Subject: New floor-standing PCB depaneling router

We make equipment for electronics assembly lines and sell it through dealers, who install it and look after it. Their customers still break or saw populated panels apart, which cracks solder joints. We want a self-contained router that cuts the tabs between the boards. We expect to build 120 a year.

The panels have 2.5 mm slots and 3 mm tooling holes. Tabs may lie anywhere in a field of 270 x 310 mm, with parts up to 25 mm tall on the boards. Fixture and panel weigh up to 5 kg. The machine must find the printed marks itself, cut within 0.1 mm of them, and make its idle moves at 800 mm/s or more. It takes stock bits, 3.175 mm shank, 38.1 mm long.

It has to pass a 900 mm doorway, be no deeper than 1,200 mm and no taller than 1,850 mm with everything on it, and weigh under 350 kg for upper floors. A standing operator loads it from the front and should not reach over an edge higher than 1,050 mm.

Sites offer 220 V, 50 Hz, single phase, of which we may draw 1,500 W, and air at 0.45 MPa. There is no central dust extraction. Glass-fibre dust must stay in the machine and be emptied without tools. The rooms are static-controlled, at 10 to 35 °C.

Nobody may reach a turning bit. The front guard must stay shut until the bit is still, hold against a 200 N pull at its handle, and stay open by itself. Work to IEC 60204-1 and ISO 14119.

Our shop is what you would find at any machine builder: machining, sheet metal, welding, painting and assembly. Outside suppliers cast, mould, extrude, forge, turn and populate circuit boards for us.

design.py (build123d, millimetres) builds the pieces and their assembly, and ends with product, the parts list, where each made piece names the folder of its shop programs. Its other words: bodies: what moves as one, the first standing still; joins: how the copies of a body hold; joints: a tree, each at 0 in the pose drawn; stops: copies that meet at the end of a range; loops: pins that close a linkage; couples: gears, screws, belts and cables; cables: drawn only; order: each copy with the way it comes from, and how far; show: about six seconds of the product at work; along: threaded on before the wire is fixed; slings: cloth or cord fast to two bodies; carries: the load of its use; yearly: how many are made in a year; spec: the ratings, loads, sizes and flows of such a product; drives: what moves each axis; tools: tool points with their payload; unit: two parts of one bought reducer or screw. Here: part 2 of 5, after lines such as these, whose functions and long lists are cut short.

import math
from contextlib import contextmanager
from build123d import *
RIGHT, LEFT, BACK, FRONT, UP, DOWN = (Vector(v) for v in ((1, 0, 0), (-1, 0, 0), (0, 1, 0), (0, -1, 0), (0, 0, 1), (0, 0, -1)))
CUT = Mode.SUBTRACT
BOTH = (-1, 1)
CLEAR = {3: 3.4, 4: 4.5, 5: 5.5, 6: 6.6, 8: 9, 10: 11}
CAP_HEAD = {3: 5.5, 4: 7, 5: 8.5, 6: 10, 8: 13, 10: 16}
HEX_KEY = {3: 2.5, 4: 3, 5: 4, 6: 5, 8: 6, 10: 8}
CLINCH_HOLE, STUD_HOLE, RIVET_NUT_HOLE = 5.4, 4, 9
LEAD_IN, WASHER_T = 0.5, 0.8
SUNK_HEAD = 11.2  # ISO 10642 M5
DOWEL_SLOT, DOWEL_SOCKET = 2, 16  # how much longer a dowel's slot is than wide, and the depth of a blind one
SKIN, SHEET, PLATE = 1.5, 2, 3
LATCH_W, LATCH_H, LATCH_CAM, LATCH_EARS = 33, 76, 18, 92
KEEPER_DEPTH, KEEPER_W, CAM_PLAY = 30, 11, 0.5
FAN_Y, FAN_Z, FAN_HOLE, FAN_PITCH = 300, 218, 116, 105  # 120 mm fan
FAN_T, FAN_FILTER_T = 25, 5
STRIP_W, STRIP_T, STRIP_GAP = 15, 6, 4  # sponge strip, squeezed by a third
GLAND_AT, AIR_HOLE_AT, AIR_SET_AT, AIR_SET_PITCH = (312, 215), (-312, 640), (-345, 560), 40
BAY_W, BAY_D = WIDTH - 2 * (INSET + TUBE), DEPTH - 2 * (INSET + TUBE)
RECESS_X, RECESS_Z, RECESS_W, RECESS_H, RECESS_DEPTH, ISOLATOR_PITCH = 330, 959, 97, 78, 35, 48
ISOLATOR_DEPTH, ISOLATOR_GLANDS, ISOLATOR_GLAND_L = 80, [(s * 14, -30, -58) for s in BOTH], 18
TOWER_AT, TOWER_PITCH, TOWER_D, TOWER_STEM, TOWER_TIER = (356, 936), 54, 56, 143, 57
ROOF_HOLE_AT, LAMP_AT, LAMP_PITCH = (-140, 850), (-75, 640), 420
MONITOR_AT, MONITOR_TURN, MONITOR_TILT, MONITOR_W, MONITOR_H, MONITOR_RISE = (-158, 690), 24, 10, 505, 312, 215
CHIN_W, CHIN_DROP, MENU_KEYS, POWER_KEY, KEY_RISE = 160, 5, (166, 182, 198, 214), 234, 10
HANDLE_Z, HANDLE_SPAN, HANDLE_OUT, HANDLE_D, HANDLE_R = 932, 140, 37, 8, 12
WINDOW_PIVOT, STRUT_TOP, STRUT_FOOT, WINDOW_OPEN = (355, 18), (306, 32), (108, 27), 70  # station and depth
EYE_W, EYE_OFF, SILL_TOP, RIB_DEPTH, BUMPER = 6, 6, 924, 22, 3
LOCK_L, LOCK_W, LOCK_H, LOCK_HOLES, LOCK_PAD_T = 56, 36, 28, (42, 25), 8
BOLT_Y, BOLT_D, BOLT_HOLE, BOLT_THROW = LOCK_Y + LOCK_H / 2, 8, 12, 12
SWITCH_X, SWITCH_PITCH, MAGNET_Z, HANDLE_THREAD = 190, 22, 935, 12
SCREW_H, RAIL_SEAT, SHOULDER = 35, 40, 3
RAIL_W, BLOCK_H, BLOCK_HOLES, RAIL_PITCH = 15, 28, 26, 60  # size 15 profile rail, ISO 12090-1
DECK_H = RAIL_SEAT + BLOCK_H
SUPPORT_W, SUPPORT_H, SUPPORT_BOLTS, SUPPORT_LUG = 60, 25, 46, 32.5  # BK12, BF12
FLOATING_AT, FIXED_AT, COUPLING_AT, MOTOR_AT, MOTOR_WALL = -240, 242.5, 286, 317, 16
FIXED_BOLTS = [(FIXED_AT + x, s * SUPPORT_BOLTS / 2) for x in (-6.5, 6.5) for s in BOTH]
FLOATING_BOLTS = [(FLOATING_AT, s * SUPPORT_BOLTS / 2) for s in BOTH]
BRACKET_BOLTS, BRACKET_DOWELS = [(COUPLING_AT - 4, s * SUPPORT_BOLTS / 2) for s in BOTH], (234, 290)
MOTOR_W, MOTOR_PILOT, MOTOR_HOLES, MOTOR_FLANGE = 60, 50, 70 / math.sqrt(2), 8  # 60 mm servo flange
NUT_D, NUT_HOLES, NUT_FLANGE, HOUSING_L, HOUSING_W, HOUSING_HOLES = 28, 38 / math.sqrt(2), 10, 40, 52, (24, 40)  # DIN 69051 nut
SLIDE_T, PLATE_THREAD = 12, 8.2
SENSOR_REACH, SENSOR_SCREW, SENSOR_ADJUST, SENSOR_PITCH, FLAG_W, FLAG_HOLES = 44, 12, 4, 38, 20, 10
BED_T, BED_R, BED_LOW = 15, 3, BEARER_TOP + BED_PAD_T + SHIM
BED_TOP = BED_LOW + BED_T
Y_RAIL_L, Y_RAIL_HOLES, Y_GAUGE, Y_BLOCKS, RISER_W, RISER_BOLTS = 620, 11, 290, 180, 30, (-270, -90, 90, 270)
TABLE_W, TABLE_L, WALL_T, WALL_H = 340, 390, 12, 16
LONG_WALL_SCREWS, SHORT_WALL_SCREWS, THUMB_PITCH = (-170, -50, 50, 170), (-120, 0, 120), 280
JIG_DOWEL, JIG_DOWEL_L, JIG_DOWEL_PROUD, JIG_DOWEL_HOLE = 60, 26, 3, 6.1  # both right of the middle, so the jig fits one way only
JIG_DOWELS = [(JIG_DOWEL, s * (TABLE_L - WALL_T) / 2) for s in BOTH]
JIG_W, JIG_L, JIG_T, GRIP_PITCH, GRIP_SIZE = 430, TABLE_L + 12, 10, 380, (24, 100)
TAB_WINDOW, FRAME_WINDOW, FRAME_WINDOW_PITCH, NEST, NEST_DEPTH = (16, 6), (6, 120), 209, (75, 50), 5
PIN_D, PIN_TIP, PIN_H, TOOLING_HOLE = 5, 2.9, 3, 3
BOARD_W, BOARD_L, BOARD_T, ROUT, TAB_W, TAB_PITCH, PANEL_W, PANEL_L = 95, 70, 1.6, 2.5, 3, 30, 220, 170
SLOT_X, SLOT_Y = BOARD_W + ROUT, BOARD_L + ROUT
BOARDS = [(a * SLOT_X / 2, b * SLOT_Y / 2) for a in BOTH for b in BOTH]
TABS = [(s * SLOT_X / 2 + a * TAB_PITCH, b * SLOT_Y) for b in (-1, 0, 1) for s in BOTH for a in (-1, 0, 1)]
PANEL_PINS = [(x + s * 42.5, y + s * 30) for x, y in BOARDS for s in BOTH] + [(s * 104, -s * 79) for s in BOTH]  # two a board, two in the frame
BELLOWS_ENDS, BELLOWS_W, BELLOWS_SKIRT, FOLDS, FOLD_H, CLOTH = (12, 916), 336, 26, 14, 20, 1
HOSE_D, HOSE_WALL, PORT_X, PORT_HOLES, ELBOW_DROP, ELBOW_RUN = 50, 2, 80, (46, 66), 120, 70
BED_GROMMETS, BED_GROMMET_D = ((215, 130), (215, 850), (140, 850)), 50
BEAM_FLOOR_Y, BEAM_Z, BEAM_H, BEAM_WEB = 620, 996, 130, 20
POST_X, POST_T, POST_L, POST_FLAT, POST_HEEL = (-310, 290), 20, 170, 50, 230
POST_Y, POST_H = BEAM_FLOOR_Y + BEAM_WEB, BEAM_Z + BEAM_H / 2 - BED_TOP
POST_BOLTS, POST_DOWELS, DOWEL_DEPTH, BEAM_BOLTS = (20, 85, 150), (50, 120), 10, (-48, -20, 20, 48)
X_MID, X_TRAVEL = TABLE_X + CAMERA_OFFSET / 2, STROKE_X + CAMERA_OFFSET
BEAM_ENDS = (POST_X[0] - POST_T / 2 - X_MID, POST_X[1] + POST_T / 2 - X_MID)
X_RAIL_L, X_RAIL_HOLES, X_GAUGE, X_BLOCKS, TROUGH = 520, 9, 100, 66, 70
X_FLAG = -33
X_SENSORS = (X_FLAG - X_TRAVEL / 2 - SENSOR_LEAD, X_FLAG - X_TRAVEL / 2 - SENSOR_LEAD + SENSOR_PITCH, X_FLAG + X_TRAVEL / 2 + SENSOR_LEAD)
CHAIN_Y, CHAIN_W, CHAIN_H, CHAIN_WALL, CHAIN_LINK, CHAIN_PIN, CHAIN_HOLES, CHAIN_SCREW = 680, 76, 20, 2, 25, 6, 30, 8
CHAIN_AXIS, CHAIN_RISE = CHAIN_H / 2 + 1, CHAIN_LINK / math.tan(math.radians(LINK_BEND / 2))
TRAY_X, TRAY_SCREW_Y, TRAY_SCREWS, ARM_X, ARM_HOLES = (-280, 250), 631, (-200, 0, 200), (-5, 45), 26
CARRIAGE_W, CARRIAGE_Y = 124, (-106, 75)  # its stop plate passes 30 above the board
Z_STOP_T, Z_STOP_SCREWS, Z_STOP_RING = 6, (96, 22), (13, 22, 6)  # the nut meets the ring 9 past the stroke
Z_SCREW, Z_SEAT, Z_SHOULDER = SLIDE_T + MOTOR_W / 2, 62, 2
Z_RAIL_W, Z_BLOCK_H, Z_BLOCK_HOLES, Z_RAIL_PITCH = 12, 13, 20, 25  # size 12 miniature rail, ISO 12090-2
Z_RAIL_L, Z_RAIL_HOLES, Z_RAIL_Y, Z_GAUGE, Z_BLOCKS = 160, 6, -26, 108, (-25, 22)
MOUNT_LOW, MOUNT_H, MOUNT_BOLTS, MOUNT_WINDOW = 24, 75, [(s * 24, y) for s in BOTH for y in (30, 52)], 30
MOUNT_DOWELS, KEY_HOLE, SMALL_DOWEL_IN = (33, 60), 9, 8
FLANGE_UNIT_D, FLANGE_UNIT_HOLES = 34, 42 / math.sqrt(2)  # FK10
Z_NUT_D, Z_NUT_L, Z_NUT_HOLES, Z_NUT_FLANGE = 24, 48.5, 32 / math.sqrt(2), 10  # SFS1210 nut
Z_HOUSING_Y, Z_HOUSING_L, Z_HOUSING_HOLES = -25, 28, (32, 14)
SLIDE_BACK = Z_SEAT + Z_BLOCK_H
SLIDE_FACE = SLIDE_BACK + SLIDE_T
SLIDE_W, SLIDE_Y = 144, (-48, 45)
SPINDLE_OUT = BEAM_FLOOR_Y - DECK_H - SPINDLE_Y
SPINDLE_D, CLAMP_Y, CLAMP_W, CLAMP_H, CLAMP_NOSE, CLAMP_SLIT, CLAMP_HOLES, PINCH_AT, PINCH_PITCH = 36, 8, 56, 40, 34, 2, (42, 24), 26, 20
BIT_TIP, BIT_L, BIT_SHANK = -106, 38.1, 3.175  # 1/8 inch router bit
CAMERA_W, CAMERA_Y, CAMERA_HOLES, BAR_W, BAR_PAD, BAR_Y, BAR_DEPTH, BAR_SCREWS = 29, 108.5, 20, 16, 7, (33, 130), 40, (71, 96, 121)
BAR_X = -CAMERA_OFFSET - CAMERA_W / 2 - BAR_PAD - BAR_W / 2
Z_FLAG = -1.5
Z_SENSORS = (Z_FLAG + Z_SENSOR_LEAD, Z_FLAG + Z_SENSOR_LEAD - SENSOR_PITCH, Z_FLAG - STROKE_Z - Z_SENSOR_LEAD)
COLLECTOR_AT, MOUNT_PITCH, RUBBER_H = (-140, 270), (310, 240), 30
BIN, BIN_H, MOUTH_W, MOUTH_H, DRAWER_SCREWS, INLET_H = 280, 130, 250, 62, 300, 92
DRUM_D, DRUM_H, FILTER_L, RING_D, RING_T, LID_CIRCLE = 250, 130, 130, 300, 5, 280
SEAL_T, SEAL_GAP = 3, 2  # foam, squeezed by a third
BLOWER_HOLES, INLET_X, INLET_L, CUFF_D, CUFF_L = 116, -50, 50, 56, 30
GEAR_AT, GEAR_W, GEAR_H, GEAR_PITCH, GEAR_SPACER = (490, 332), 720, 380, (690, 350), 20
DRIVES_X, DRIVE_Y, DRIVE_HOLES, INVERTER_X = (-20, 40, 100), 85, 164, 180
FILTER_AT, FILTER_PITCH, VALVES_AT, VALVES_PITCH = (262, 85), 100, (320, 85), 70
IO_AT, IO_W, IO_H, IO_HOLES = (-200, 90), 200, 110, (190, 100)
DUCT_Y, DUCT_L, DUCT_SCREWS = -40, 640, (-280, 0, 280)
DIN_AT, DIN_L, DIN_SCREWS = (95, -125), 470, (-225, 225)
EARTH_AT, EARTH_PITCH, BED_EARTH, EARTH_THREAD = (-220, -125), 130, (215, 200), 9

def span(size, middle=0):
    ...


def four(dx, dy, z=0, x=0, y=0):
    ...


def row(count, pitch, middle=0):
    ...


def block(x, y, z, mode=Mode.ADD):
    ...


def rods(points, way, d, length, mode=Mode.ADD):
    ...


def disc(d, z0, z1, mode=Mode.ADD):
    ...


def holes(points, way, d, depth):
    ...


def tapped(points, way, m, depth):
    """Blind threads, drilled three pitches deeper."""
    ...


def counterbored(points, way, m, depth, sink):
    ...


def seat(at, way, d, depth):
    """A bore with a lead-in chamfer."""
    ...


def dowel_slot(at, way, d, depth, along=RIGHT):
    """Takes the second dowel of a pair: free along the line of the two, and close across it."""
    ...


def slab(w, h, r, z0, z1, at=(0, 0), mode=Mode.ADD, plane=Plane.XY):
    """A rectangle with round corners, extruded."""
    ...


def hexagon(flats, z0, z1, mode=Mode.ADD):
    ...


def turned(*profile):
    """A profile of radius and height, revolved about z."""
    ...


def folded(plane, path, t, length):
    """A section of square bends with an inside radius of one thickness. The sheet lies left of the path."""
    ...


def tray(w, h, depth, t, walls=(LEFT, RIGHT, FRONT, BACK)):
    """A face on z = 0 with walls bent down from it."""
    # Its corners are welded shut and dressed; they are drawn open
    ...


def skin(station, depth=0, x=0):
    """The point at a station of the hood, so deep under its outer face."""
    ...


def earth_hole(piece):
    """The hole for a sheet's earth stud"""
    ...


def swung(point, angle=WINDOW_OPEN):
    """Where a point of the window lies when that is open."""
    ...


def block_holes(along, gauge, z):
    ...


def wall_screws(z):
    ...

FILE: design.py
def make_table():
    with BuildPart() as p:
        block(span(TABLE_W), span(TABLE_L), (0, SLIDE_T))
        counterbored(block_holes(Y_GAUGE, Y_BLOCKS, SLIDE_T), DOWN, 4, SLIDE_T, 4.5)
        counterbored(four(*HOUSING_HOLES[::-1], SLIDE_T), DOWN, 5, SLIDE_T, 5.5)
        holes([(PORT_X, 0, 0)], UP, HOSE_D - 2 * HOSE_WALL, SLIDE_T)
        tapped(four(*PORT_HOLES, x=PORT_X), UP, 4, PLATE_THREAD)
        tapped([*wall_screws(SLIDE_T), (0, 0, SLIDE_T)], DOWN, 4, PLATE_THREAD)
        holes([(x, y, SLIDE_T) for x, y in JIG_DOWELS], DOWN, 6, JIG_DOWEL_L - JIG_DOWEL_PROUD - WALL_H + 1)
        tapped([(-TABLE_W / 2, y, SLIDE_T / 2) for y in span(FLAG_HOLES)], RIGHT, 3, 8)
    return p.part


def make_long_wall():
    with BuildPart() as p:
        block(span(TABLE_L), span(WALL_T), (0, WALL_H))
        counterbored([(x, 0, WALL_H) for x in LONG_WALL_SCREWS], DOWN, 4, WALL_H, 7)
        holes([(x, 0, WALL_H) for x in span(THUMB_PITCH)], DOWN, 5, WALL_H)
    return p.part


def make_short_wall():
    with BuildPart() as p:
        block(span(TABLE_W - 2 * WALL_T), span(WALL_T), (0, WALL_H))
        counterbored([(x, 0, WALL_H) for x in SHORT_WALL_SCREWS], DOWN, 4, WALL_H, 7)
        holes([(JIG_DOWEL, 0, WALL_H)], DOWN, 6, WALL_H)
    return p.part


def make_jig():
    """Made for one panel, which lies flat on it and shuts every opening but the kerf at its tabs.

    All the air goes down there, at about 50 m/s, and 3.5 kPa in the nests holds each board with 13 N.
    """
    with BuildPart() as p:
        with BuildSketch():
            RectangleRounded(JIG_W, JIG_L, 6)
            with Locations(*TABS):
                SlotOverall(*TAB_WINDOW, mode=CUT)
            for pitch, (width, length) in ((FRAME_WINDOW_PITCH, FRAME_WINDOW), (GRIP_PITCH, GRIP_SIZE)):
                with GridLocations(pitch, 0, 2, 1):
                    SlotOverall(length, width, rotation=90, mode=CUT)
            with Locations(JIG_DOWELS[0]):
                SlotCenterToCenter(4, JIG_DOWEL_HOLE, rotation=90, mode=CUT)
        extrude(amount=JIG_T)
        for at in BOARDS:
            slab(*NEST, 8, JIG_T - NEST_DEPTH, JIG_T, at=at, mode=CUT)
        holes(BOARDS, UP, CLEAR[5], JIG_T)
        holes(PANEL_PINS, UP, PIN_D, JIG_T)
        holes(JIG_DOWELS[1:], UP, JIG_DOWEL_HOLE, JIG_T)
        holes(four(TABLE_W - WALL_T, THUMB_PITCH), UP, CLEAR[5], JIG_T)
    return p.part


# Head under the jig, shank 0.04 tight in it, tapered tip for the tooling hole.
PIN_SHANK = PIN_D / 2 + 0.02
JIG_PIN_PROFILE = [(0, -JIG_T - 2), (3.5, -JIG_T - 2), (4, -JIG_T - 1.5), (4, -JIG_T), (PIN_SHANK, -JIG_T), (PIN_SHANK, -1), (PIN_SHANK - LEAD_IN, -0.5),
                   (PIN_TIP / 2, -0.5), (PIN_TIP / 2, PIN_H - 1.5), (0.9, PIN_H), (0, PIN_H)]


def make_jig_pin():
    with BuildPart() as p:
        turned(*JIG_PIN_PROFILE)
    return p.part


def make_port_flange():
    with BuildPart() as p:
        slab(PORT_HOLES[0] + 22, PORT_HOLES[1] + 14, 6, -PLATE, 0)
        disc(HOSE_D - 2 * HOSE_WALL, -PLATE, 0, CUT)
        holes(four(*PORT_HOLES), DOWN, CLEAR[4], PLATE)
    return p.part


def hose_tube(length, mitred=True):
    disc(HOSE_D, -length, HOSE_D * mitred)
    disc(HOSE_D - 2 * HOSE_WALL, -length, HOSE_D * mitred, CUT)
    if mitred:
        split(bisect_by=Plane((0, 0, 0), z_dir=(-1, 0, 1)), keep=Keep.BOTTOM)


def make_drop_tube():
    with BuildPart() as p:
        hose_tube(ELBOW_DROP)
    return p.part


def make_outlet_tube():
    with BuildPart() as p:
        hose_tube(ELBOW_RUN)
    return p.part


def make_flag():
    with BuildPart() as p:
        slab(SENSOR_REACH + 11, FLAG_W, 2, 0, PLATE, at=(SENSOR_REACH / 2, 0))
        holes([(0, y, 0) for y in span(FLAG_HOLES)], UP, CLEAR[3], PLATE)
    return p.part


# ---------------------------------------------------------------- bridge and head


def make_post():
    level = BEAM_Z - BED_TOP
    with BuildPart() as p:
        with BuildSketch():
            Polygon((0, 0), (POST_L, 0), (POST_L, POST_HEEL), (POST_FLAT, POST_H), (0, POST_H), align=None)
        extrude(amount=POST_T / 2, both=True)
        tapped([(x, 0, 0) for x in POST_BOLTS], BACK, 8, 18)
        holes([(POST_DOWELS[0], 0, 0)], BACK, 8, DOWEL_SOCKET)
        dowel_slot((POST_DOWELS[1], 0, 0), BACK, 8, DOWEL_SOCKET)
        tapped([(0, level + y, 0) for y in BEAM_BOLTS], RIGHT, 8, 18)
        holes([(0, level, 0)], RIGHT, 8, 14)
    return p.part


def make_beam():
    top = RAIL_SEAT + SHOULDER
    posts = [x - X_MID for x in POST_X]
    with BuildPart() as p:
        block(BEAM_ENDS, span(BEAM_H), (-BEAM_WEB, top))
        block(BEAM_ENDS, span(X_GAUGE + RAIL_W), (RAIL_SEAT, top), CUT)
        block(BEAM_ENDS, span(TROUGH), (0, top), CUT)
        tapped([(x, y, RAIL_SEAT) for x in row(X_RAIL_HOLES, RAIL_PITCH) for y in span(X_GAUGE)], DOWN, 4, 9)
        holes([(x, y, 0) for x, y in FIXED_BOLTS + FLOATING_BOLTS + BRACKET_BOLTS], DOWN, 6, BEAM_WEB)
        counterbored([(x, y, RAIL_SEAT) for x in posts for y in BEAM_BOLTS], DOWN, 8, RAIL_SEAT + BEAM_WEB, RAIL_SEAT + 9)
        holes([(x, 0, 0) for x in (posts[1], *BRACKET_DOWELS)], DOWN, 8, BEAM_WEB)
        dowel_slot((posts[0], 0, -BEAM_WEB), UP, 8, DOWEL_SOCKET)
        tapped([(x, BEAM_H / 2, DECK_H + SLIDE_T / 2 - SENSOR_REACH - SENSOR_SCREW) for x in X_SENSORS], FRONT, 3, 6)
        tapped([(x - X_MID, BEAM_H / 2, BEAM_FLOOR_Y - TRAY_SCREW_Y) for x in TRAY_SCREWS], FRONT, 4, 12)
    return p.part


def make_carriage():
    top = Z_SEAT + Z_SHOULDER
    with BuildPart() as p:
        block(span(CARRIAGE_W), CARRIAGE_Y, (0, Z_SEAT))
        block(span(Z_GAUGE - Z_RAIL_W), CARRIAGE_Y, (Z_SEAT, top))
        block(span(TROUGH), CARRIAGE_Y, (SLIDE_T, top), CUT)
        counterbored(block_holes(X_BLOCKS, X_GAUGE, top), DOWN, 4, top, top - SLIDE_T + 4.5)
        counterbored(four(*HOUSING_HOLES, SLIDE_T), DOWN, 5, SLIDE_T, 5.5)
        holes([(x, y, 0) for x, y in MOUNT_BOLTS], UP, 5, SLIDE_T)
        holes([(0, y, 0) for y in MOUNT_DOWELS], UP, 6, SLIDE_T)
        tapped([(x, CARRIAGE_Y[0], z) for x, z, _ in four(*Z_STOP_SCREWS, y=Z_SEAT / 2)], BACK, 5, 12)
        tapped([(x, y, Z_SEAT) for x in span(Z_GAUGE) for y in row(Z_RAIL_HOLES, Z_RAIL_PITCH, Z_RAIL_Y)], DOWN, 3, 8)
        tapped([(CARRIAGE_W / 2, y, SLIDE_BACK + SLIDE_T / 2 - SENSOR_REACH - SENSOR_SCREW) for y in Z_SENSORS], LEFT, 3, 6)
        tapped([(x, CARRIAGE_Y[1], SLIDE_T / 2) for x in span(FLAG_HOLES, X_FLAG)], FRONT, 3, 6)
        tapped([(x, CARRIAGE_Y[1], SLIDE_T / 2) for x in span(ARM_HOLES, sum(ARM_X) / 2)], FRONT, 4, PLATE_THREAD)
    return p.part


def make_z_stop_plate():
    """Closes the foot of the carriage, and takes the whole thrust of an overrun"""
    with BuildPart() as p:
        slab(CARRIAGE_W, Z_SEAT, 2, 0, Z_STOP_T)
        with Locations(*four(*Z_STOP_SCREWS, Z_STOP_T)):
            CounterSinkHole(CLEAR[5] / 2, SUNK_HEAD / 2, counter_sink_angle=90)
    return p.part


def make_z_motor_mount():
    with BuildPart() as p:
        block(span(MOTOR_W), span(MOTOR_W), (0, MOUNT_H))
        seat((0, 0, MOUNT_H), DOWN, MOTOR_PILOT, 4)
        seat((0, 0, 0), UP, FLANGE_UNIT_D, MOUNT_H)
        holes([(0, -MOTOR_W / 2, Z_COUPLING_AT - 10)], BACK, MOUNT_WINDOW, MOTOR_W / 2)
        holes([(0, -MOTOR_W / 2, Z_RINGS_L - 10 + Z_LOCKNUT_H / 2)], BACK, KEY_HOLE, MOTOR_W / 2)  # for the locknut's set screw
        holes([(0, MOTOR_W / 2, MOUNT_DOWELS[0] - MOUNT_LOW)], FRONT, 6, SMALL_DOWEL_IN + 1)
        dowel_slot((0, MOTOR_W / 2, MOUNT_DOWELS[1] - MOUNT_LOW), FRONT, 6, SMALL_DOWEL_IN + 1, UP)
        tapped(four(MOTOR_HOLES, MOTOR_HOLES, MOUNT_H), DOWN, 5, 10)
        tapped(four(FLANGE_UNIT_HOLES, FLANGE_UNIT_HOLES), UP, 4, 8)
        counterbored([(x, -MOTOR_W / 2, y - MOUNT_LOW) for x, y in MOUNT_BOLTS], BACK, 5, MOTOR_W, 10)
    return p.part


def make_z_nut_housing():
    front = Z_SCREW - SLIDE_BACK
    with BuildPart() as p:
        block(span(44), (front, 17), (0, Z_HOUSING_L))
        seat((0, 0, 0), UP, Z_NUT_D, Z_HOUSING_L)
        tapped(four(Z_NUT_HOLES, Z_NUT_HOLES), UP, 4, 10)
        tapped([(x, front, z) for x, z, _ in four(*Z_HOUSING_HOLES, y=Z_HOUSING_L / 2)], BACK, 4, 10)
    return p.part


def z_block_holes(z):
    return [hole for x in span(Z_GAUGE) for y in Z_BLOCKS for hole in four(Z_BLOCK_HOLES, Z_BLOCK_HOLES, z, x, y)]


def make_z_slide():
    left, ear, right = BAR_X - BAR_W / 2, BAR_X + BAR_W / 2, SLIDE_W / 2
    with BuildPart() as p:
        with BuildSketch() as outline:
            Polygon((-right, SLIDE_Y[0]), (right, SLIDE_Y[0]), (right, SLIDE_Y[1]), (ear, SLIDE_Y[1]), (ear, BAR_Y[1]), (left, BAR_Y[1]), (left, 0), align=None)
            fillet(outline.vertices().sort_by_distance((ear, SLIDE_Y[1]))[0], 12)
        extrude(amount=SLIDE_T)
        counterbored(z_block_holes(SLIDE_T), DOWN, 3, SLIDE_T, 5)
        counterbored(four(*Z_HOUSING_HOLES, SLIDE_T, y=Z_HOUSING_Y), DOWN, 4, SLIDE_T, 4.5)
        counterbored(four(*CLAMP_HOLES, y=CLAMP_Y), UP, 5, SLIDE_T, 5.5)
        holes([(x, CLAMP_Y, 0) for x in span(CLAMP_HOLES[0])], UP, 6, SLIDE_T)
        tapped([(BAR_X, y, SLIDE_T) for y in BAR_SCREWS] + [(Z_GAUGE / 2, y, SLIDE_T) for y in Z_BLOCKS], DOWN, 4, PLATE_THREAD)
        tapped([(right, y, SLIDE_T / 2) for y in span(FLAG_HOLES, Z_FLAG)], LEFT, 3, 6)
    return p.part


def make_spindle_clamp():
    back = SPINDLE_OUT - SLIDE_FACE
    with BuildPart() as p:
        block(span(CLAMP_W), (-CLAMP_NOSE, back), span(CLAMP_H))
        seat((0, 0, CLAMP_H / 2), DOWN, SPINDLE_D, CLAMP_H)
        block(span(CLAMP_SLIT), (-CLAMP_NOSE, 0), span(CLAMP_H), CUT)
        counterbored([(CLAMP_W / 2, -PINCH_AT, z) for z in span(PINCH_PITCH)], LEFT, 5, CLAMP_W / 2, 10)
        tapped([(0, -PINCH_AT, z) for z in span(PINCH_PITCH)], LEFT, 5, 14)
        tapped([(x, back, z) for x, z, _ in four(*CLAMP_HOLES)], FRONT, 5, 11)
        holes([(-CLAMP_HOLES[0] / 2, back, 0)], FRONT, 6, SMALL_DOWEL_IN + 1)
        dowel_slot((CLAMP_HOLES[0] / 2, back, 0), FRONT, 6, SMALL_DOWEL_IN + 1)
    return p.part


def make_camera_bar():
    with BuildPart() as p:
        block(span(BAR_W), BAR_Y, (0, BAR_DEPTH))
        block((0, BAR_W / 2 + BAR_PAD), (CAMERA_Y - CAMERA_W / 2, BAR_Y[1]), (0, BAR_DEPTH))
        counterbored([(0, y, BAR_DEPTH) for y in BAR_SCREWS], DOWN, 4, BAR_DEPTH, 7)
        counterbored([(-BAR_W / 2, CAMERA_Y, z) for z in span(CAMERA_HOLES, SPINDLE_OUT - SLIDE_FACE)], RIGHT, 3, BAR_W + BAR_PAD, BAR_PAD)
    return p.part


def make_chain_tray():
    rear = CHAIN_Y + CHAIN_W / 2 + 6
    with BuildPart() as p:
        folded(Plane.YZ.offset(TRAY_X[0]), [(TRAY_SCREW_Y - 9, 0), (rear, 0), (rear, 18)], SHEET, TRAY_X[1] - TRAY_X[0])
        holes([(x, TRAY_SCREW_Y, 0) for x in TRAY_SCREWS], UP, CLEAR[4], SHEET)
        holes([(TRAY_X[1] - CHAIN_SCREW, y, 0) for y in span(CHAIN_HOLES, CHAIN_Y)], UP, CLINCH_HOLE, SHEET)
    return p.part


ARM_RISE = BEAM_H / 2 + SHEET + CHAIN_RISE - CARRIAGE_Y[1]
ARM_REACH = CHAIN_Y - BEAM_FLOOR_Y + DECK_H + SLIDE_T / 2


def make_chain_arm():
    width = ARM_X[1] - ARM_X[0]
    with BuildPart() as p:
        folded(Plane.YZ.offset(-width / 2), [(-5.5, 0), (20, 0), (20, ARM_RISE - PLATE), (ARM_REACH + CHAIN_W / 2, ARM_RISE - PLATE)], PLATE, width)
        holes([(x, 0, 0) for x in span(ARM_HOLES)], UP, CLEAR[4], PLATE)
        holes([(width / 2 - CHAIN_SCREW, y, ARM_RISE) for y in span(CHAIN_HOLES, ARM_REACH)], DOWN, CLINCH_HOLE, PLATE)
    return p.part


# ---------------------------------------------------------------- dust collector and electrics

MOUTH_Z = 8 + MOUTH_H / 2


def lid_screws(z):
    return four(LID_CIRCLE / math.sqrt(2), LID_CIRCLE / math.sqrt(2), z)


def make_collector_base():
    with BuildPart() as p:
        slab(MOUNT_PITCH[0] + 24, BIN + 16, 6, 0, PLATE)
        holes(four(*MOUNT_PITCH), UP, 7, PLATE)
    return p.part


def make_dust_housing():
    with BuildPart() as p:
        tray(BIN, BIN, BIN_H, SKIN, (LEFT, RIGHT))
        disc(DRUM_D - 20, -SKIN, 0, CUT)
        earth_hole("Dust housing")
    return p.part


def make_housing_front():
    with BuildPart() as p:
        slab(DRAWER_SCREWS + 20, BIN_H + 4, 3, 0, RING_T, at=(0, BIN_H / 2 + 2))
        slab(MOUTH_W, MOUTH_H, 2, 0, RING_T, at=(0, MOUTH_Z), mode=CUT)
        holes([(x, MOUTH_Z, 0) for x in span(DRAWER_SCREWS)], UP, 5, RING_T)
    return p.part


def make_housing_back():
    with BuildPart() as p:
        slab(BIN + 8, BIN_H + 4, 3, 0, SKIN, at=(0, BIN_H / 2 + 2))
        holes([(COLLECTOR_AT[0] - INLET_X, INLET_H, 0)], UP, HOSE_D - 2 * HOSE_WALL, SKIN)
    return p.part


def make_inlet_tube():
    with BuildPart() as p:
        hose_tube(INLET_L, mitred=False)
    return p.part


def make_dust_box():
    with BuildPart() as p:
        tray(MOUTH_W - 4, BIN - 4, MOUTH_H - 6, SKIN, (LEFT, RIGHT, BACK))
    return p.part


def make_dust_box_front():
    with BuildPart() as p:
        slab(DRAWER_SCREWS + 20, MOUTH_H + 14, 4, 0, PLATE)
        holes([(x, 0, 0) for x in span(DRAWER_SCREWS)], UP, CLEAR[5], PLATE)
        holes([(x, 0, 0) for x in span(HANDLE_SPAN)], UP, CLEAR[4], PLATE)
    return p.part


def make_dust_box_seal():
    with BuildPart() as p:
        slab(BIN, MOUTH_H + 14, 4, 0, SEAL_T)
        slab(MOUTH_W + 2, MOUTH_H + 2, 2, 0, SEAL_T, mode=CUT)
    return p.part


def make_drum():
    with BuildPart() as p:
        disc(DRUM_D, 0, DRUM_H)
        disc(DRUM_D - 2 * SKIN, 0, DRUM_H, CUT)
    return p.part


def make_drum_ring():
    with BuildPart() as p:
        disc(RING_D, 0, RING_T)
        disc(DRUM_D - 10, 0, RING_T, CUT)
        holes(lid_screws(0), UP, 5, RING_T)
    return p.part


def make_lid_seal():
    with BuildPart() as p:
        disc(RING_D, 0, SEAL_T)
        disc(DRUM_D - 10, 0, SEAL_T, CUT)
        holes(lid_screws(0), UP, 7, SEAL_T)
    return p.part


def make_drum_lid():
    with BuildPart() as p:
        disc(RING_D, 0, PLATE)
        disc(50, 0, PLATE, CUT)
        holes(lid_screws(0), UP, CLEAR[5], PLATE)
        holes(four(BLOWER_HOLES, BLOWER_HOLES), UP, CLEAR[4], PLATE)
    return p.part


def board_holes(z, at=IO_AT):
    return [(x, y, z) for x in row(3, IO_HOLES[0] / 2, at[0]) for y in span(IO_HOLES[1], at[1])]


def drive_holes(z):
    return [(x, y, z) for x in (*DRIVES_X, INVERTER_X) for y in span(DRIVE_HOLES, DRIVE_Y)]


def unit_holes(z):
    return [(x, y, z) for (x, middle), pitch in ((FILTER_AT, FILTER_PITCH), (VALVES_AT, VALVES_PITCH)) for y in span(pitch, middle)]


def duct_holes(z):
    return [(x, DUCT_Y, z) for x in DUCT_SCREWS]


def rail_holes(z):
    return [(DIN_AT[0] + x, DIN_AT[1], z) for x in DIN_SCREWS]


def bar_holes(z):
    return [(x, EARTH_AT[1], z) for x in span(EARTH_PITCH, EARTH_AT[0])]


def plate_holes(z):
    return drive_holes(z) + unit_holes(z) + duct_holes(z) + rail_holes(z) + bar_holes(z)


def make_electrical_plate():
    with BuildPart() as p:
        slab(GEAR_W, GEAR_H, 5, -SHEET, 0)
        holes(four(*GEAR_PITCH), DOWN, 5, SHEET)
        holes(plate_holes(0), DOWN, CLINCH_HOLE, SHEET)
        holes(board_holes(0), DOWN, 4.2, SHEET)
    return p.part


def make_interface_board():
    with BuildPart() as p:
        block(span(IO_W), span(IO_H), (0, BOARD_T))
        holes(board_holes(0, (0, 0)), UP, 3.2, BOARD_T)
    return p.part


# ---------------------------------------------------------------- standard parts


def make_cap_screw(m, length):
    with BuildPart() as p:
        head = CAP_HEAD[m] / 2
        turned((0, -length), (0.4 * m, -length), (m / 2, 0.1 * m - length), (m / 2, 0), (head, 0), (head, 0.9 * m), (head - 0.1 * m, m), (0, m))
        hexagon(HEX_KEY[m], 0.45 * m, m, CUT)
    return p.part


def make_button_screw(m, length):
    with BuildPart() as p:
        turned((0, -length), (m / 2, -length), (m / 2, 0), (0.95 * m, 0), (0.95 * m, 0.1 * m), (0.8 * m, 0.3 * m), (0.4 * m, 0.55 * m), (0, 0.55 * m))
        hexagon(0.625 * m, 0.2 * m, 0.55 * m, CUT)
    return p.part


def make_sunk_screw(m, length):
    with BuildPart() as p:
        turned((0, -length), (m / 2, -length), (m / 2, (m - SUNK_HEAD) / 2), (SUNK_HEAD / 2, 0), (0, 0))
        hexagon(3, -2, 0, CUT)
    return p.part


def make_nut(m, flats, height):
    with BuildPart() as p:
        hexagon(flats, 0, height)
        disc(m, 0, height, CUT)
    return p.part


def make_lock_nut(m, flats, body, height):
    with BuildPart() as p:
        hexagon(flats, 0, body)
        disc(0.94 * flats, body, height)
        disc(m, 0, height, CUT)
    return p.part


def make_shaft_nut(m, flats, height):
    """With the socket of its own set screw in the front flat."""
    with BuildPart() as p:
        hexagon(flats, 0, height)
        disc(m, 0, height, CUT)
        holes([(0, -flats / 2, height / 2)], BACK, 2, 1.5)
    return p.part


def make_jig_rest():
    """Carries the middle of the jig against the suction."""
    with BuildPart() as p:
        hexagon(7, 0, WALL_H)
        disc(4, -6, 0)
    return p.part


def make_rivet_nut():
    # Its bulge behind the wall is left out
    r = RIVET_NUT_HOLE / 2
    with BuildPart() as p:
        turned((3, -12), (r, -12), (r, -LEAD_IN), (r + LEAD_IN, 0), (3.5, 0), (3.5, -5), (3, -5))
    return p.part


def make_ring(bore, d, height):
    with BuildPart() as p:
        disc(d, 0, height)
        disc(bore, 0, height, CUT)
    return p.part


def make_dowel(d, length):
    with BuildPart() as p:
        disc(d, 0, length)
        chamfer(p.edges().filter_by(GeomType.CIRCLE), 0.6)
    return p.part


def make_stud(length):
    with BuildPart() as p:
        disc(4, 0, length)
    return p.part


def make_clinch_nut():
    with BuildPart() as p:
        turned((2, -0.9), (CLINCH_HOLE / 2, -0.9), (CLINCH_HOLE / 2, 0), (3.95, 0), (3.95, 2), (2, 2))
    return p.part


def make_clip():
    with BuildPart() as p:
        disc(11, 0, 0.7)
        disc(5, 0, 0.7, CUT)
        block((0, 6), span(4.1), (0, 0.7), CUT)
    return p.part


def make_circlip():
    with BuildPart() as p:
        disc(13.2, 0, 1)
        slab(4, 7, 1.5, 0, 1, at=(6.2, 0))
        disc(9.6, 0, 1, CUT)
        block((0, 9), span(1), (0, 1), CUT)
        holes([(6.4, y, 0) for y in span(4)], UP, 1.5, 1)
    return p.part


def make_pivot_screw(shoulder):
    with BuildPart() as p:
        turned((0, -6), (2.5, -6), (2.5, 0), (3, 0), (3, shoulder), (5, shoulder), (5, shoulder + 4.5), (0, shoulder + 4.5))
        hexagon(3, shoulder + 2, shoulder + 4.5, CUT)
    return p.part


def make_thumb_screw(length):
    with BuildPart() as p:
        turned((0, -length), (2.5, -length), (2.5, 0), (9.5, 0), (10, 0.5), (10, 3.5), (9.5, 4), (0, 4))
    return p.part


def make_pad():
    with BuildPart() as p:
        disc(10, -BUMPER, 0)
    return p.part


def grommet_ring(d, wall):
    r = d / 2
    turned((r - 3, -wall - 2), (r + 0.5, -wall - 2), (r + 1.2, -wall), (r, -wall), (r, 0), (r + 3, 0), (r + 2, 2), (r - 3, 2))


def make_grommet(d, wall):
    with BuildPart() as p:
        grommet_ring(d, wall)
    return p.part


def grommet_lanes():
    return [(a, b) for b in row(4, 8) for a in row(4, 8)]


def make_membrane_grommet():
    """Each lead is pushed through a place of its own in the membrane, which closes round it."""
    with BuildPart() as p:
        grommet_ring(BED_GROMMET_D, BED_T)
        disc(BED_GROMMET_D - 6, 0, 1)
        holes(grommet_lanes(), UP, 3, 1)
    return p.part


def make_bed_seal():
    with BuildPart() as p:
        for out, mode in ((STRIP_T, Mode.ADD), (0, CUT)):
            slab(BAY_W + 2 * (out - STRIP_GAP), BAY_D + 2 * (out - STRIP_GAP), BED_R + out, 0, STRIP_W, mode=mode)
    return p.part


def make_seal_strip(length):
    with BuildPart() as p:
        block(span(STRIP_W), span(length), (0, STRIP_T))
    return p.part


def make_gland():
    with BuildPart() as p:
        turned((0, -10), (10, -10), (10, 0), (11.5, 0), (11.5, 18), (8, 24), (0, 24))
        hexagon(24, 0, 5)
        disc(9.2, -10, 24, CUT)
    return p.part


# ---------------------------------------------------------------- bought fittings of cabinet and hood


def make_foot():
    with BuildPart() as p:
        turned((0, 0), (25, 0), (25, 8), (22, 12), (8, 17), (8, 115), (0, 115))
        hexagon(24, 17, 28)
    return p.part

def make_latch():
    with BuildPart() as p:
        slab(LATCH_W, LATCH_H, 2, -26, 2)
        slab(20, LATCH_EARS + 14, 3, -SKIN - 3, -SKIN)
        slab(22.4, 18.4, 2, -4, 2, at=(0, -16), mode=CUT)
        holes([(0, LATCH_CAM, 2)], DOWN, 10.1, 28)
        holes([(0, LATCH_CAM, 2)], DOWN, 22.2, 6)
        holes([(0, y, -SKIN) for y in span(LATCH_EARS)], DOWN, CLEAR[4], 3)
    return p.part


def make_latch_button():
    with BuildPart() as p:
        slab(22, 18, 2, -4, 3, at=(0, -16))
    return p.part


def make_latch_cam():
    back = -KEEPER_DEPTH - PLATE - CAM_PLAY
    with BuildPart() as p:
        disc(22, -4, 0)
        block(span(20), span(4), (0, 3))
        disc(10, back, -4)
        disc(14, back, -26.1)
        slab(33, 16, 6, back - 3, back, at=(8.5, 0))
    return p.part


def make_fan():
    with BuildPart() as p:
        slab(120, 120, 6, 0, FAN_T)
        disc(FAN_HOLE, 0, FAN_T, CUT)
        disc(42, 2, FAN_T)
        block(span(118), span(5), (FAN_T - 3, FAN_T))
        block(span(5), span(118), (FAN_T - 3, FAN_T))
        with Locations(*[Rot(0, 0, k * 360 / 7) * Pos(37, 0, 11) * Rot(30, 0, 0) for k in range(7)]):
            Box(37, 26, 1.5)
        holes(four(FAN_PITCH, FAN_PITCH), UP, CLEAR[4], FAN_T)
    return p.part


def make_fan_filter():
    """The fan blows in through it, so clean air leaves the electrics by every gap"""
    # The mesh in its openings is left out
    with BuildPart() as p:
        with BuildSketch():
            RectangleRounded(120, 120, 6)
            with GridLocations(12.5, 12.5, 8, 8):
                Rectangle(11, 11, mode=CUT)
        extrude(amount=FAN_FILTER_T)
        holes(four(FAN_PITCH, FAN_PITCH), UP, CLEAR[4], FAN_FILTER_T)
    return p.part


def make_fan_guard():
    with BuildPart() as p:
        with BuildSketch(Plane.XY.offset(1)):
            for radius in range(58, 10, -8):
                Circle(radius + 0.8)
                Circle(radius - 0.8, mode=CUT)
            Circle(11)
        extrude(amount=1.6)
        with BuildSketch():
            for angle in (45, -45):
                Rectangle(FAN_PITCH * math.sqrt(2), 3, rotation=angle)
            with GridLocations(FAN_PITCH, FAN_PITCH, 2, 2):
                Circle(4.5)
                Circle(CLEAR[4] / 2, mode=CUT)
        extrude(amount=1.6)
    return p.part


def make_button():
    with BuildPart() as p:
        turned((0, -38), (9, -38), (9, -18), (11, -18), (11, 0), (12.5, 0), (12.5, 1), (11, 2.5), (10, 2.5), (10, 0.5), (5, 0.5), (5, 3), (0, 3))
    return p.part


def make_button_lens():
    with BuildPart() as p:
        turned((5, 0.5), (10, 0.5), (10, 2.5), (9, 3), (5, 3))
    return p.part


def make_stop_switch():
    with BuildPart() as p:
        turned((0, -45), (10, -45), (10, -18), (11, -18), (11, 0), (14.5, 0), (14.5, 5), (12, 7), (12, 15), (0, 15))
    return p.part


def make_stop_mushroom():
    with BuildPart() as p:
        disc(18, 15, 19)
        disc(32, 19, 31)
        fillet(p.edges().sort_by(Axis.Z)[-1], 5)
    return p.part


def make_isolator():
    """Its terminals lie in a dust-tight rear housing, which both leads enter by glands from below."""
    with BuildPart() as p:
        slab(60, 60, 4, -ISOLATOR_DEPTH, 0)
        rods(ISOLATOR_GLANDS, FRONT, 19, ISOLATOR_GLAND_L)
        holes(ISOLATOR_GLANDS, FRONT, 7.2, ISOLATOR_GLAND_L)
        holes(four(ISOLATOR_PITCH, ISOLATOR_PITCH), DOWN, 4, 10)
        disc(6.1, -12, 0, CUT)
    return p.part


def make_isolator_plate():
    with BuildPart() as p:
        slab(64, 64, 4, 0, 4)
        holes(four(ISOLATOR_PITCH, ISOLATOR_PITCH), UP, CLEAR[4], 4)
        disc(6.1, 0, 4, CUT)
    return p.part


def make_isolator_knob():
    with BuildPart() as p:
        turned((0, -12), (3, -12), (3, 4), (29, 4), (28, 16), (26, 18), (0, 18))
        with BuildSketch(Plane.XY.offset(12)) as grip:
            Polygon((-36, 0), (-18, -8), (27, -6), (27, 6), (-18, 8), align=None)
            fillet(grip.vertices(), 2)
        extrude(amount=21)
        disc(6, 27, 33, CUT)  # the well of its fixing screw
    return p.part


def make_tower_stem():
    with BuildPart() as p:
        slab(70, 70, 8, 0, 6)
        disc(34, 6, 30)
        rods([(0, y, 49) for y in (-19, 0.5)], BACK, 48, 18.5)  # the two halves of the folding joint
        rods([(0, -1, 49)], BACK, 46, 2)
        disc(22, 60, 110)
        turned((0, 108), (22, 108), (TOWER_D / 2 - 1, 113), (TOWER_D / 2, TOWER_STEM), (0, TOWER_STEM))
        holes(four(TOWER_PITCH, TOWER_PITCH), UP, CLEAR[4], 6)
        disc(24, 0, 3, CUT)
    return p.part


def make_tower_lens():
    r = TOWER_D / 2
    with BuildPart() as p:
        turned((0, 0), (r, 0), (r, 4), (r - 1, 5), (r - 1, TOWER_TIER - 1), (r, TOWER_TIER), (0, TOWER_TIER))
    return p.part


def make_tower_cap():
    with BuildPart() as p:
        disc(TOWER_D + 1, 0, 16)
        fillet(p.edges().sort_by(Axis.Z)[-1], 2)
    return p.part


SCREEN = Plane(Pos(0, -40, MONITOR_RISE) * Rot(90 + MONITOR_TILT, 0, 0))


def make_monitor():
    with BuildPart() as p:
        slab(MONITOR_W, MONITOR_H, 10, -18, 0, plane=SCREEN)
        with BuildSketch(SCREEN):
            with Locations((0, CHIN_DROP - MONITOR_H / 2)):
                Ellipse(CHIN_W / 2, 2 * CHIN_DROP)
        extrude(amount=-18)
        with BuildSketch(SCREEN):
            with Locations(*[(x, KEY_RISE - MONITOR_H / 2) for x in MENU_KEYS]):
                SlotOverall(11, 5)
            with Locations((POWER_KEY, KEY_RISE - MONITOR_H / 2)):
                Circle(4.5)
        extrude(amount=1)
        slab(300, 190, 40, -42, -18, at=(0, -25), plane=SCREEN)
        slab(MONITOR_W - 34, MONITOR_H - 46, 1, -2, 0, at=(0, 6), mode=CUT, plane=SCREEN)
        slab(210, 150, 60, 0, 10)
        slab(36, 26, 6, 10, 48)
        slab(26, 20, 5, 48, 150)
    return p.part


def make_screen():
    with BuildPart() as p:
        slab(MONITOR_W - 34, MONITOR_H - 46, 1, -2, -1, at=(0, 6), plane=SCREEN)
    return p.part


def make_keyboard_base():
    with BuildPart() as p:
        slab(330, 125, 8, 0, 7)
    return p.part


def make_keyboard():
    with BuildPart() as p:
        slab(330, 125, 8, 7, 14)
        with BuildSketch(Plane.XY.offset(14)):
            with Locations((0, 9.5)):
                with GridLocations(19, 19, 16, 5):
                    Rectangle(16, 16)
            with Locations(*[(s * x, -47.5) for s in BOTH for x in row(5, 19, 104.5)]):
                Rectangle(16, 16)
            with Locations((0, -47.5)):
                Rectangle(111, 16)
        extrude(amount=5)
    return p.part


def make_mouse_base():
    with BuildPart() as p:
        with BuildSketch():
            Ellipse(60, 31)
        extrude(amount=11)
    return p.part


def make_mouse():
    with BuildPart() as p:
        for z, a, b in ((11, 60, 31), (22, 52, 27), (31, 34, 18), (35, 12, 7)):
            with BuildSketch(Plane.XY.offset(z)):
                Ellipse(a, b)
        loft()
    return p.part


def strut_length(angle):
    return (swung(skin(*STRUT_FOOT), angle) - skin(*STRUT_TOP)).length


STRUT_TUBE = 120


def strut_eye():
    rods([(-EYE_W / 2, 0, 0)], RIGHT, 13, EYE_W)
    holes([(-EYE_W / 2, 0, 0)], RIGHT, 6.1, EYE_W)


def make_strut_tube():
    with BuildPart() as p:
        disc(5, 5, 12)
        disc(15, 12, STRUT_TUBE)
        disc(12.1, 20, STRUT_TUBE - 10, CUT)
        disc(6.1, 20, STRUT_TUBE, CUT)
        strut_eye()
    return p.part


def make_strut_rod():
    piston = strut_length(WINDOW_OPEN) - STRUT_TUBE + 12
    with BuildPart() as p:
        turned((0, 5), (2.5, 5), (2.5, 10), (3, 10), (3, piston), (6, piston), (6, piston + 8), (0, piston + 8))
        strut_eye()
    return p.part


def make_window_switch():
    """Sensor and coded magnet have the same case"""
    with BuildPart() as p:
        slab(36, 14, 2, 0, 5)
        block(span(12), span(14), (5, 13))
        holes([(x, 0, 0) for x in span(SWITCH_PITCH)], UP, CLEAR[4], 5)
    return p.part


BOLT_CORE = (14, 36)  # from the lock's nose


def make_guard_lock():
    """A spring throws the bolt, and the solenoid draws it back"""
    nose = Vector(-LOCK_L / 2, 0, LOCK_H / 2)
    with BuildPart() as p:
        slab(LOCK_L, LOCK_W, 3, 0, LOCK_H)
        holes([nose], RIGHT, BOLT_D + 0.1, BOLT_CORE[0])
        holes([nose + RIGHT * BOLT_CORE[0]], RIGHT, BOLT_D + 4.1, BOLT_CORE[1] - BOLT_CORE[0] + BOLT_THROW)
        counterbored(four(*LOCK_HOLES, LOCK_H), DOWN, 4, LOCK_H, 4.5)
    return p.part


def make_guard_bolt():
    r, (near, far) = BOLT_D / 2, BOLT_CORE
    with BuildPart() as p:
        turned((0, -BOLT_THROW), (r - 1.5, -BOLT_THROW), (r, 2 - BOLT_THROW), (r, near), (r + 2, near), (r + 2, far), (0, far))
    return p.part


def make_work_lamp():
    with BuildPart() as p:
        slab(LAMP_PITCH + 20, 30, 4, 0, 3)
        slab(LAMP_PITCH - 30, 28, 6, 3, 20)
        holes([(x, 0, 0) for x in span(LAMP_PITCH)], UP, CLEAR[4], 3)
    return p.part


def make_air_set():
    with BuildPart() as p:
        block(span(70), (-50, 10), (0, 3))
        block(span(84), (-55, -20), (3, 48))
        rods([(x, -55, 26) for x in span(42)], FRONT, 36, 80)
        rods([(x, -135, 26) for x in span(42)], FRONT, 10, 14)
        rods([(0, -20, 30)], BACK, 26, 36)
        rods([(0, -38, 48)], UP, 34, 16)
        rods([(42, -38, 26)], RIGHT, 14, 10)  # push-in inlet for 8 mm tube
        holes([(42, -38, 26)], RIGHT, 8, 10)
        holes([(x, 0, 0) for x in span(AIR_SET_PITCH)], UP, CLEAR[4], 3)
    return p.part


# ---------------------------------------------------------------- bought parts of the axes


def rail_section(length, width, height, play, mode):
    half, waist = width / 2 + play, 0.42 * width + play
    side = [(half, 0), (half, 0.35 * height), (waist, 0.45 * height), (waist, 0.6 * height), (half, 0.7 * height), (half, height + play)]
    with BuildSketch(Plane.YZ) as section:
        Polygon(*side, *[(-y, z) for y, z in side[::-1]], align=None)
    extrude(section.sketch, length / 2, both=True, mode=mode)


def make_rail(length, count):
    with BuildPart() as p:
        rail_section(length, RAIL_W, 15, 0, Mode.ADD)
        holes([(x, 0, 15) for x in row(count, RAIL_PITCH)], DOWN, 4.5, 15)
        holes([(x, 0, 15) for x in row(count, RAIL_PITCH)], DOWN, 7.5, 5.3)
    return p.part


def make_guide_block():
    with BuildPart() as p:
        block(span(39.4), span(34), (4.3, BLOCK_H))
        block(span(61.4), span(33), (4.3, BLOCK_H - 2))
        rail_section(62, RAIL_W, 15, 0.04, CUT)
        holes(four(BLOCK_HOLES, BLOCK_HOLES, BLOCK_H), DOWN, 4, 6)
    return p.part


def make_z_rail():
    with BuildPart() as p:
        rail_section(Z_RAIL_L, Z_RAIL_W, 8, 0, Mode.ADD)
        holes([(x, 0, 8) for x in row(Z_RAIL_HOLES, Z_RAIL_PITCH)], DOWN, 3.5, 8)
        holes([(x, 0, 8) for x in row(Z_RAIL_HOLES, Z_RAIL_PITCH)], DOWN, 6, 4.5)
    return p.part


def make_z_block():
    with BuildPart() as p:
        block(span(32.4), span(27), (3, Z_BLOCK_H))
        block(span(45.4), span(26), (3, Z_BLOCK_H - 0.5))
        rail_section(46, Z_RAIL_W, 8, 0.04, CUT)
        holes(four(Z_BLOCK_HOLES, Z_BLOCK_HOLES, Z_BLOCK_H), DOWN, 3, 4)
    return p.part


THREAD_ENDS = (FLOATING_AT + 10, FIXED_AT - 17.5)
RINGS_L, Z_RINGS_L, Z_LOCKNUT_H, Z_THREAD_L, Z_COUPLING_AT = 33, 28, 7, 118, 54


def make_ball_screw():
    start, end = THREAD_ENDS
    with BuildPart() as p:
        groove = [(5, start - 13.1), (4.8, start - 13.1), (4.8, start - 12), (5, start - 12)]  # DIN 471
        turned((0, start - 15), (5, start - 15), *groove, (5, start), (8, start), (8, end), (6, end), (6, end + 42), (5, end + 42), (5, COUPLING_AT - 1), (0, COUPLING_AT - 1))
    return p.part


def make_z_ball_screw():
    with BuildPart() as p:
        turned((0, -Z_THREAD_L), (6, -Z_THREAD_L), (6, 0), (5, 0), (5, Z_RINGS_L + 8), (4, Z_RINGS_L + 8), (4, Z_COUPLING_AT - 1), (0, Z_COUPLING_AT - 1))
        hexagon(5, -Z_THREAD_L, 6 - Z_THREAD_L, CUT)  # a key holds it here while the locknut is tightened
    return p.part


def make_ball_nut(screw, body, length, thick, pitch, m):
    with BuildPart() as p:
        disc(body + 4 * m, -thick, 0)
        block(span(80), span(10 * m - 10), (-thick, 0), Mode.INTERSECT)
        disc(body - 0.02, 0, length)
        disc(screw + 0.1, -thick, length, CUT)
        holes(four(pitch, pitch), DOWN, CLEAR[m], thick)
    return p.part


def support_block(length, bolts, bore):
    block(span(length), span(SUPPORT_W), (0, SUPPORT_LUG))
    block(span(length), span(34), (SUPPORT_LUG, 43))
    holes([(-length / 2, 0, SUPPORT_H)], RIGHT, bore, length)
    holes([(x, y, 0) for x in bolts for y in span(SUPPORT_BOLTS)], UP, CLEAR[6], SUPPORT_LUG)


def make_fixed_support():
    with BuildPart() as p:
        support_block(25, span(13), 19.1)
        holes([(-8.05, 0, SUPPORT_H)], RIGHT, 23.1, 16.1)
    return p.part


def make_fixed_rings():
    with BuildPart() as p:
        turned((6, 0), (9.5, 0), (9.5, 9.5), (11.5, 9.5), (11.5, 25.5), (9.5, 25.5), (9.5, RINGS_L), (6, RINGS_L))
    return p.part


def make_floating_support():
    with BuildPart() as p:
        support_block(20, [0], 16.1)
        holes([(-10, 0, SUPPORT_H)], RIGHT, 26, 8)
    return p.part


def make_flange_unit():
    with BuildPart() as p:
        slab(42, 42, 6, -10, 0)
        disc(FLANGE_UNIT_D - 0.02, 0, 17)
        disc(15.1, -10, 17, CUT)
        disc(19.1, -7.05, 9.05, CUT)
        counterbored(four(FLANGE_UNIT_HOLES, FLANGE_UNIT_HOLES, -10), UP, 4, 10, 4.5)
    return p.part


def make_flange_unit_rings():
    with BuildPart() as p:
        turned((5, 0), (7.5, 0), (7.5, 3), (9.5, 3), (9.5, 19), (7.5, 19), (7.5, Z_RINGS_L), (5, Z_RINGS_L))
    return p.part


def make_coupling(bore):
    with BuildPart() as p:
        turned((bore / 2, -17), (16, -17), (16, -6), (13, -6), (13, -4), (16, -4), (16, 4), (13, 4), (13, 6), (16, 6), (16, 17), (7, 17), (7, 0), (bore / 2, 0))
        holes([(11, -16, z) for z in span(23)], BACK, 6, 10)
    return p.part


def make_servo(length):
    """The flange on z = 0, the shaft toward -z, the sockets on +x."""
    with BuildPart() as p:
        with BuildSketch() as case:
            Rectangle(MOTOR_W, MOTOR_W)
            with GridLocations(MOTOR_W, MOTOR_W, 2, 2):
                RectangleRounded(21, 21, 5, mode=CUT)
        extrude(amount=length - 20)
        disc(54, length - 20, length)
        fillet(p.edges().sort_by(Axis.Z)[-1], 3)
        slab(MOTOR_W, MOTOR_W, 4, 0, MOTOR_FLANGE)
        disc(MOTOR_PILOT - 0.02, -3, 0)
        block((20, 38), span(22), (length - 46, length - 26))
        block((20, 38), span(18), (length - 19, length - 4))
        holes(four(MOTOR_HOLES, MOTOR_HOLES), UP, CLEAR[5], MOTOR_FLANGE)
        disc(14.1, -3, 12, CUT)
        disc(30.5, 11.95, 56.05, CUT)
    return p.part


def make_servo_rotor():
    with BuildPart() as p:
        turned((0, -30), (6.5, -30), (7, -29.5), (7, 12), (15, 12), (15, 56), (0, 56))
    return p.part


def make_sensor():
    with BuildPart() as p:
        slab(26, 12, 1.5, 0, 7.5, at=(7, 0))
        with BuildSketch():
            with Locations((SENSOR_SCREW, 0)):
                SlotCenterToCenter(SENSOR_ADJUST, CLEAR[3], rotation=90)  # sets the trip point
        extrude(amount=7.5, mode=CUT)
    return p.part


def chain_sides(eye=True, pin=True):
    """The side plates of a link that runs toward -x: outer cheeks with eyes at the origin, inner cheeks with pins at the far end."""
    inner, room = CHAIN_W - 2 * CHAIN_WALL, CHAIN_H / 2 + 0.8
    with BuildSketch(Plane.XZ) as side:
        SlotCenterPoint((-CHAIN_LINK / 2, 0), (0, 0), CHAIN_H)
    extrude(side.sketch, CHAIN_W / 2, both=True)
    if pin:
        block((-2 * CHAIN_LINK, room - CHAIN_LINK), span(CHAIN_W), span(CHAIN_H), CUT)
        extrude(side.sketch, inner / 2, both=True)
        rods([(-CHAIN_LINK, -CHAIN_W / 2, 0)], BACK, CHAIN_PIN, CHAIN_W)
    if eye:
        block((-room, CHAIN_LINK), span(inner + 0.4), span(CHAIN_H), CUT)
        holes([(0, -CHAIN_W / 2, 0)], BACK, CHAIN_PIN + 0.2, CHAIN_W)
    block(span(4 * CHAIN_LINK), span(inner - 2 * CHAIN_WALL), span(CHAIN_H), CUT)


def make_chain_link():
    # The stops inside its cheeks, which limit the bend, are left out
    with BuildPart() as p:
        chain_sides()
        with Locations(*[(-CHAIN_LINK / 2, 0, z) for z in span(CHAIN_H - CHAIN_WALL)]):
            Box(10, CHAIN_W - 4 * CHAIN_WALL - 1, CHAIN_WALL)
            Box(3, CHAIN_W, CHAIN_WALL)
    return p.part


def make_chain_bracket(fixed):
    """An end link on a foot. The fixed one has pins and the moving one eyes, both toward -x."""
    with BuildPart() as sides:
        chain_sides(eye=not fixed, pin=fixed)
    with BuildPart() as p:
        with Locations(Pos(0, 0, CHAIN_AXIS) if fixed else Pos(-CHAIN_LINK, 0, CHAIN_AXIS) * Rot(0, 180, 0)):
            add(sides.part)
        block((-14, 0), span(CHAIN_W), (0, CHAIN_WALL))
        holes([(-CHAIN_SCREW, y, 0) for y in span(CHAIN_HOLES)], UP, CLEAR[4], CHAIN_WALL)
    return p.part


def bellows_section(y, inner, outer):
    """An arch over the rails, between two distances out from the folds' valleys."""
    sides = [[(s * (BELLOWS_W / 2 + out), z) for s, z in ((-1, -BELLOWS_SKIRT), (-1, out), (1, out), (1, -BELLOWS_SKIRT))] for out in (inner, outer)]
    with BuildSketch(Plane.XZ.offset(-y)) as arch:
        Polygon(*sides[0], *sides[1][::-1], align=None)
    return arch.sketch


def make_bellows(length):
    """Pleated cloth between two end frames. It folds to 40 and draws out to 490."""
    pitch = (length - 2 * SHEET) / FOLDS / 2
    with BuildPart() as p:
        loft([bellows_section(SHEET + k * pitch, k % 2 * FOLD_H - CLOTH, k % 2 * FOLD_H) for k in range(2 * FOLDS + 1)], ruled=True)
        for y in (0, length - SHEET):
            extrude(bellows_section(y, -4, FOLD_H), SHEET, dir=BACK)
    return p.part


# ---------------------------------------------------------------- bought parts of the head


def make_spindle():
    r, nose = SPINDLE_D / 2 - 0.01, BIT_TIP - CLAMP_Y + 33
    with BuildPart() as p:
        turned((0, nose), (10, nose), (12, nose + 9), (r - 1, nose + 12), (r, nose + 13), (r, 75), (0, 75))
        slab(38, 38, 3, 75, 125)
        holes([(0, -19, z) for z in row(3, 14, 100)], BACK, 6, 1.5)
        disc(12, 125, 133)
        disc(7, 128, 133, CUT)
        disc(8.1, nose, -30, CUT)
        disc(16.5, -30.05, 40.05, CUT)
    return p.part


def make_spindle_shaft():
    nose = BIT_TIP - CLAMP_Y + 20
    with BuildPart() as p:
        turned((0, nose), (4.5, nose), (6, nose + 3), (6, nose + 12), (4, nose + 12), (4, -30), (8, -30), (8, 40), (0, 40))
        disc(BIT_SHANK, nose, nose + 20, CUT)
    return p.part


def make_bit():
    with BuildPart() as p:
        turned((0, 0), (1, 0.3), (1, 8), (BIT_SHANK / 2, 10), (BIT_SHANK / 2, BIT_L), (0, BIT_L))
    return p.part


def make_camera():
    with BuildPart() as p:
        slab(CAMERA_W, CAMERA_W, 2, *span(CAMERA_W))
        disc(28, -24, -CAMERA_W / 2)
        disc(25.4, -24, -18, CUT)  # C-mount
        rods([(6, -5, CAMERA_W / 2)], UP, 12, 34)
        slab(9, 16, 2, CAMERA_W / 2, 56, at=(-7, 3))
        holes([(-CAMERA_W / 2, y, 0) for y in span(CAMERA_HOLES)], RIGHT, 3, 5)
    return p.part


def make_lens():
    with BuildPart() as p:
        turned((0, -20), (12.7, -20), (12.7, -24), (15, -24), (15, -34), (16, -34), (16, -42), (15, -42), (15, -48), (16.5, -48), (16.5, -53), (15, -53), (15, -95), (0, -95))
    return p.part


def make_ring_light():
    with BuildPart() as p:
        turned((15, -56), (20, -56), (20, -76), (23, -78), (23, -104), (19, -104), (15, -96))
        rods([(-20, 0, -86)], LEFT, 7, 24)
        rods([(-42, 0, -86)], LEFT, 14, 16)
    return p.part


def make_ioniser():
    with BuildPart() as p:
        slab(24, 66, 3, 0, 23, at=(0, sum(Z_BLOCKS) / 2))
        rods([(-4, -28, 14)], Vector(-5, -7, 1).normalized(), 6, 40)
        holes([(0, y, 0) for y in Z_BLOCKS], UP, CLEAR[4], 23)
    return p.part


def make_panel():
    """Four boards that hang in their frame by tabs"""
    with BuildPart() as p:
        with BuildSketch():
            Rectangle(PANEL_W, PANEL_L)
            Rectangle(2 * SLOT_X + ROUT, 2 * SLOT_Y + ROUT, mode=CUT)
            with Locations(*BOARDS):
                Rectangle(BOARD_W, BOARD_L)
            with Locations(*TABS):
                Rectangle(TAB_W, ROUT)
            with Locations(*PANEL_PINS):
                Circle(TOOLING_HOLE / 2, mode=CUT)
        extrude(amount=BOARD_T)
        with BuildSketch(Plane.XY.offset(BOARD_T)):
            with Locations(*BOARDS):
                with GridLocations(28, 24, 2, 2):
                    Rectangle(14, 10)
        extrude(amount=2)
    return p.part


# ---------------------------------------------------------------- bought parts in the base


def make_rubber_mount():
    with BuildPart() as p:
        turned((0, -12), (3, -12), (3, 0), (12.5, 0), (12.5, RUBBER_H), (3, RUBBER_H), (3, RUBBER_H + 12), (0, RUBBER_H + 12))
    return p.part


def make_blower():
    with BuildPart() as p:
        turned((22, 0), (72, 0), (72, 48), (66, 56), (45, 60), (45, 118), (30, 132), (0, 132), (0, 30), (22, 30))
        slab(BLOWER_HOLES + 34, BLOWER_HOLES + 34, 20, 0, 3)
        disc(44, 0, 3, CUT)
        holes([(0, -80, 20)], BACK, 18, 160)
        holes([(-80, 0, 20)], RIGHT, 16, 160)
        holes(four(BLOWER_HOLES, BLOWER_HOLES), UP, CLEAR[4], 3)
    return p.part


def make_filter():
    with BuildPart() as p:
        cap = 8 - FILTER_L
        turned((0, -FILTER_L), (92, -FILTER_L), (92, cap), (88, cap), (88, -10), (92, -10), (92, 0), (55, 0), (55, cap), (0, cap))
        holes(four(BLOWER_HOLES, BLOWER_HOLES), DOWN, 4, 8)
    return p.part
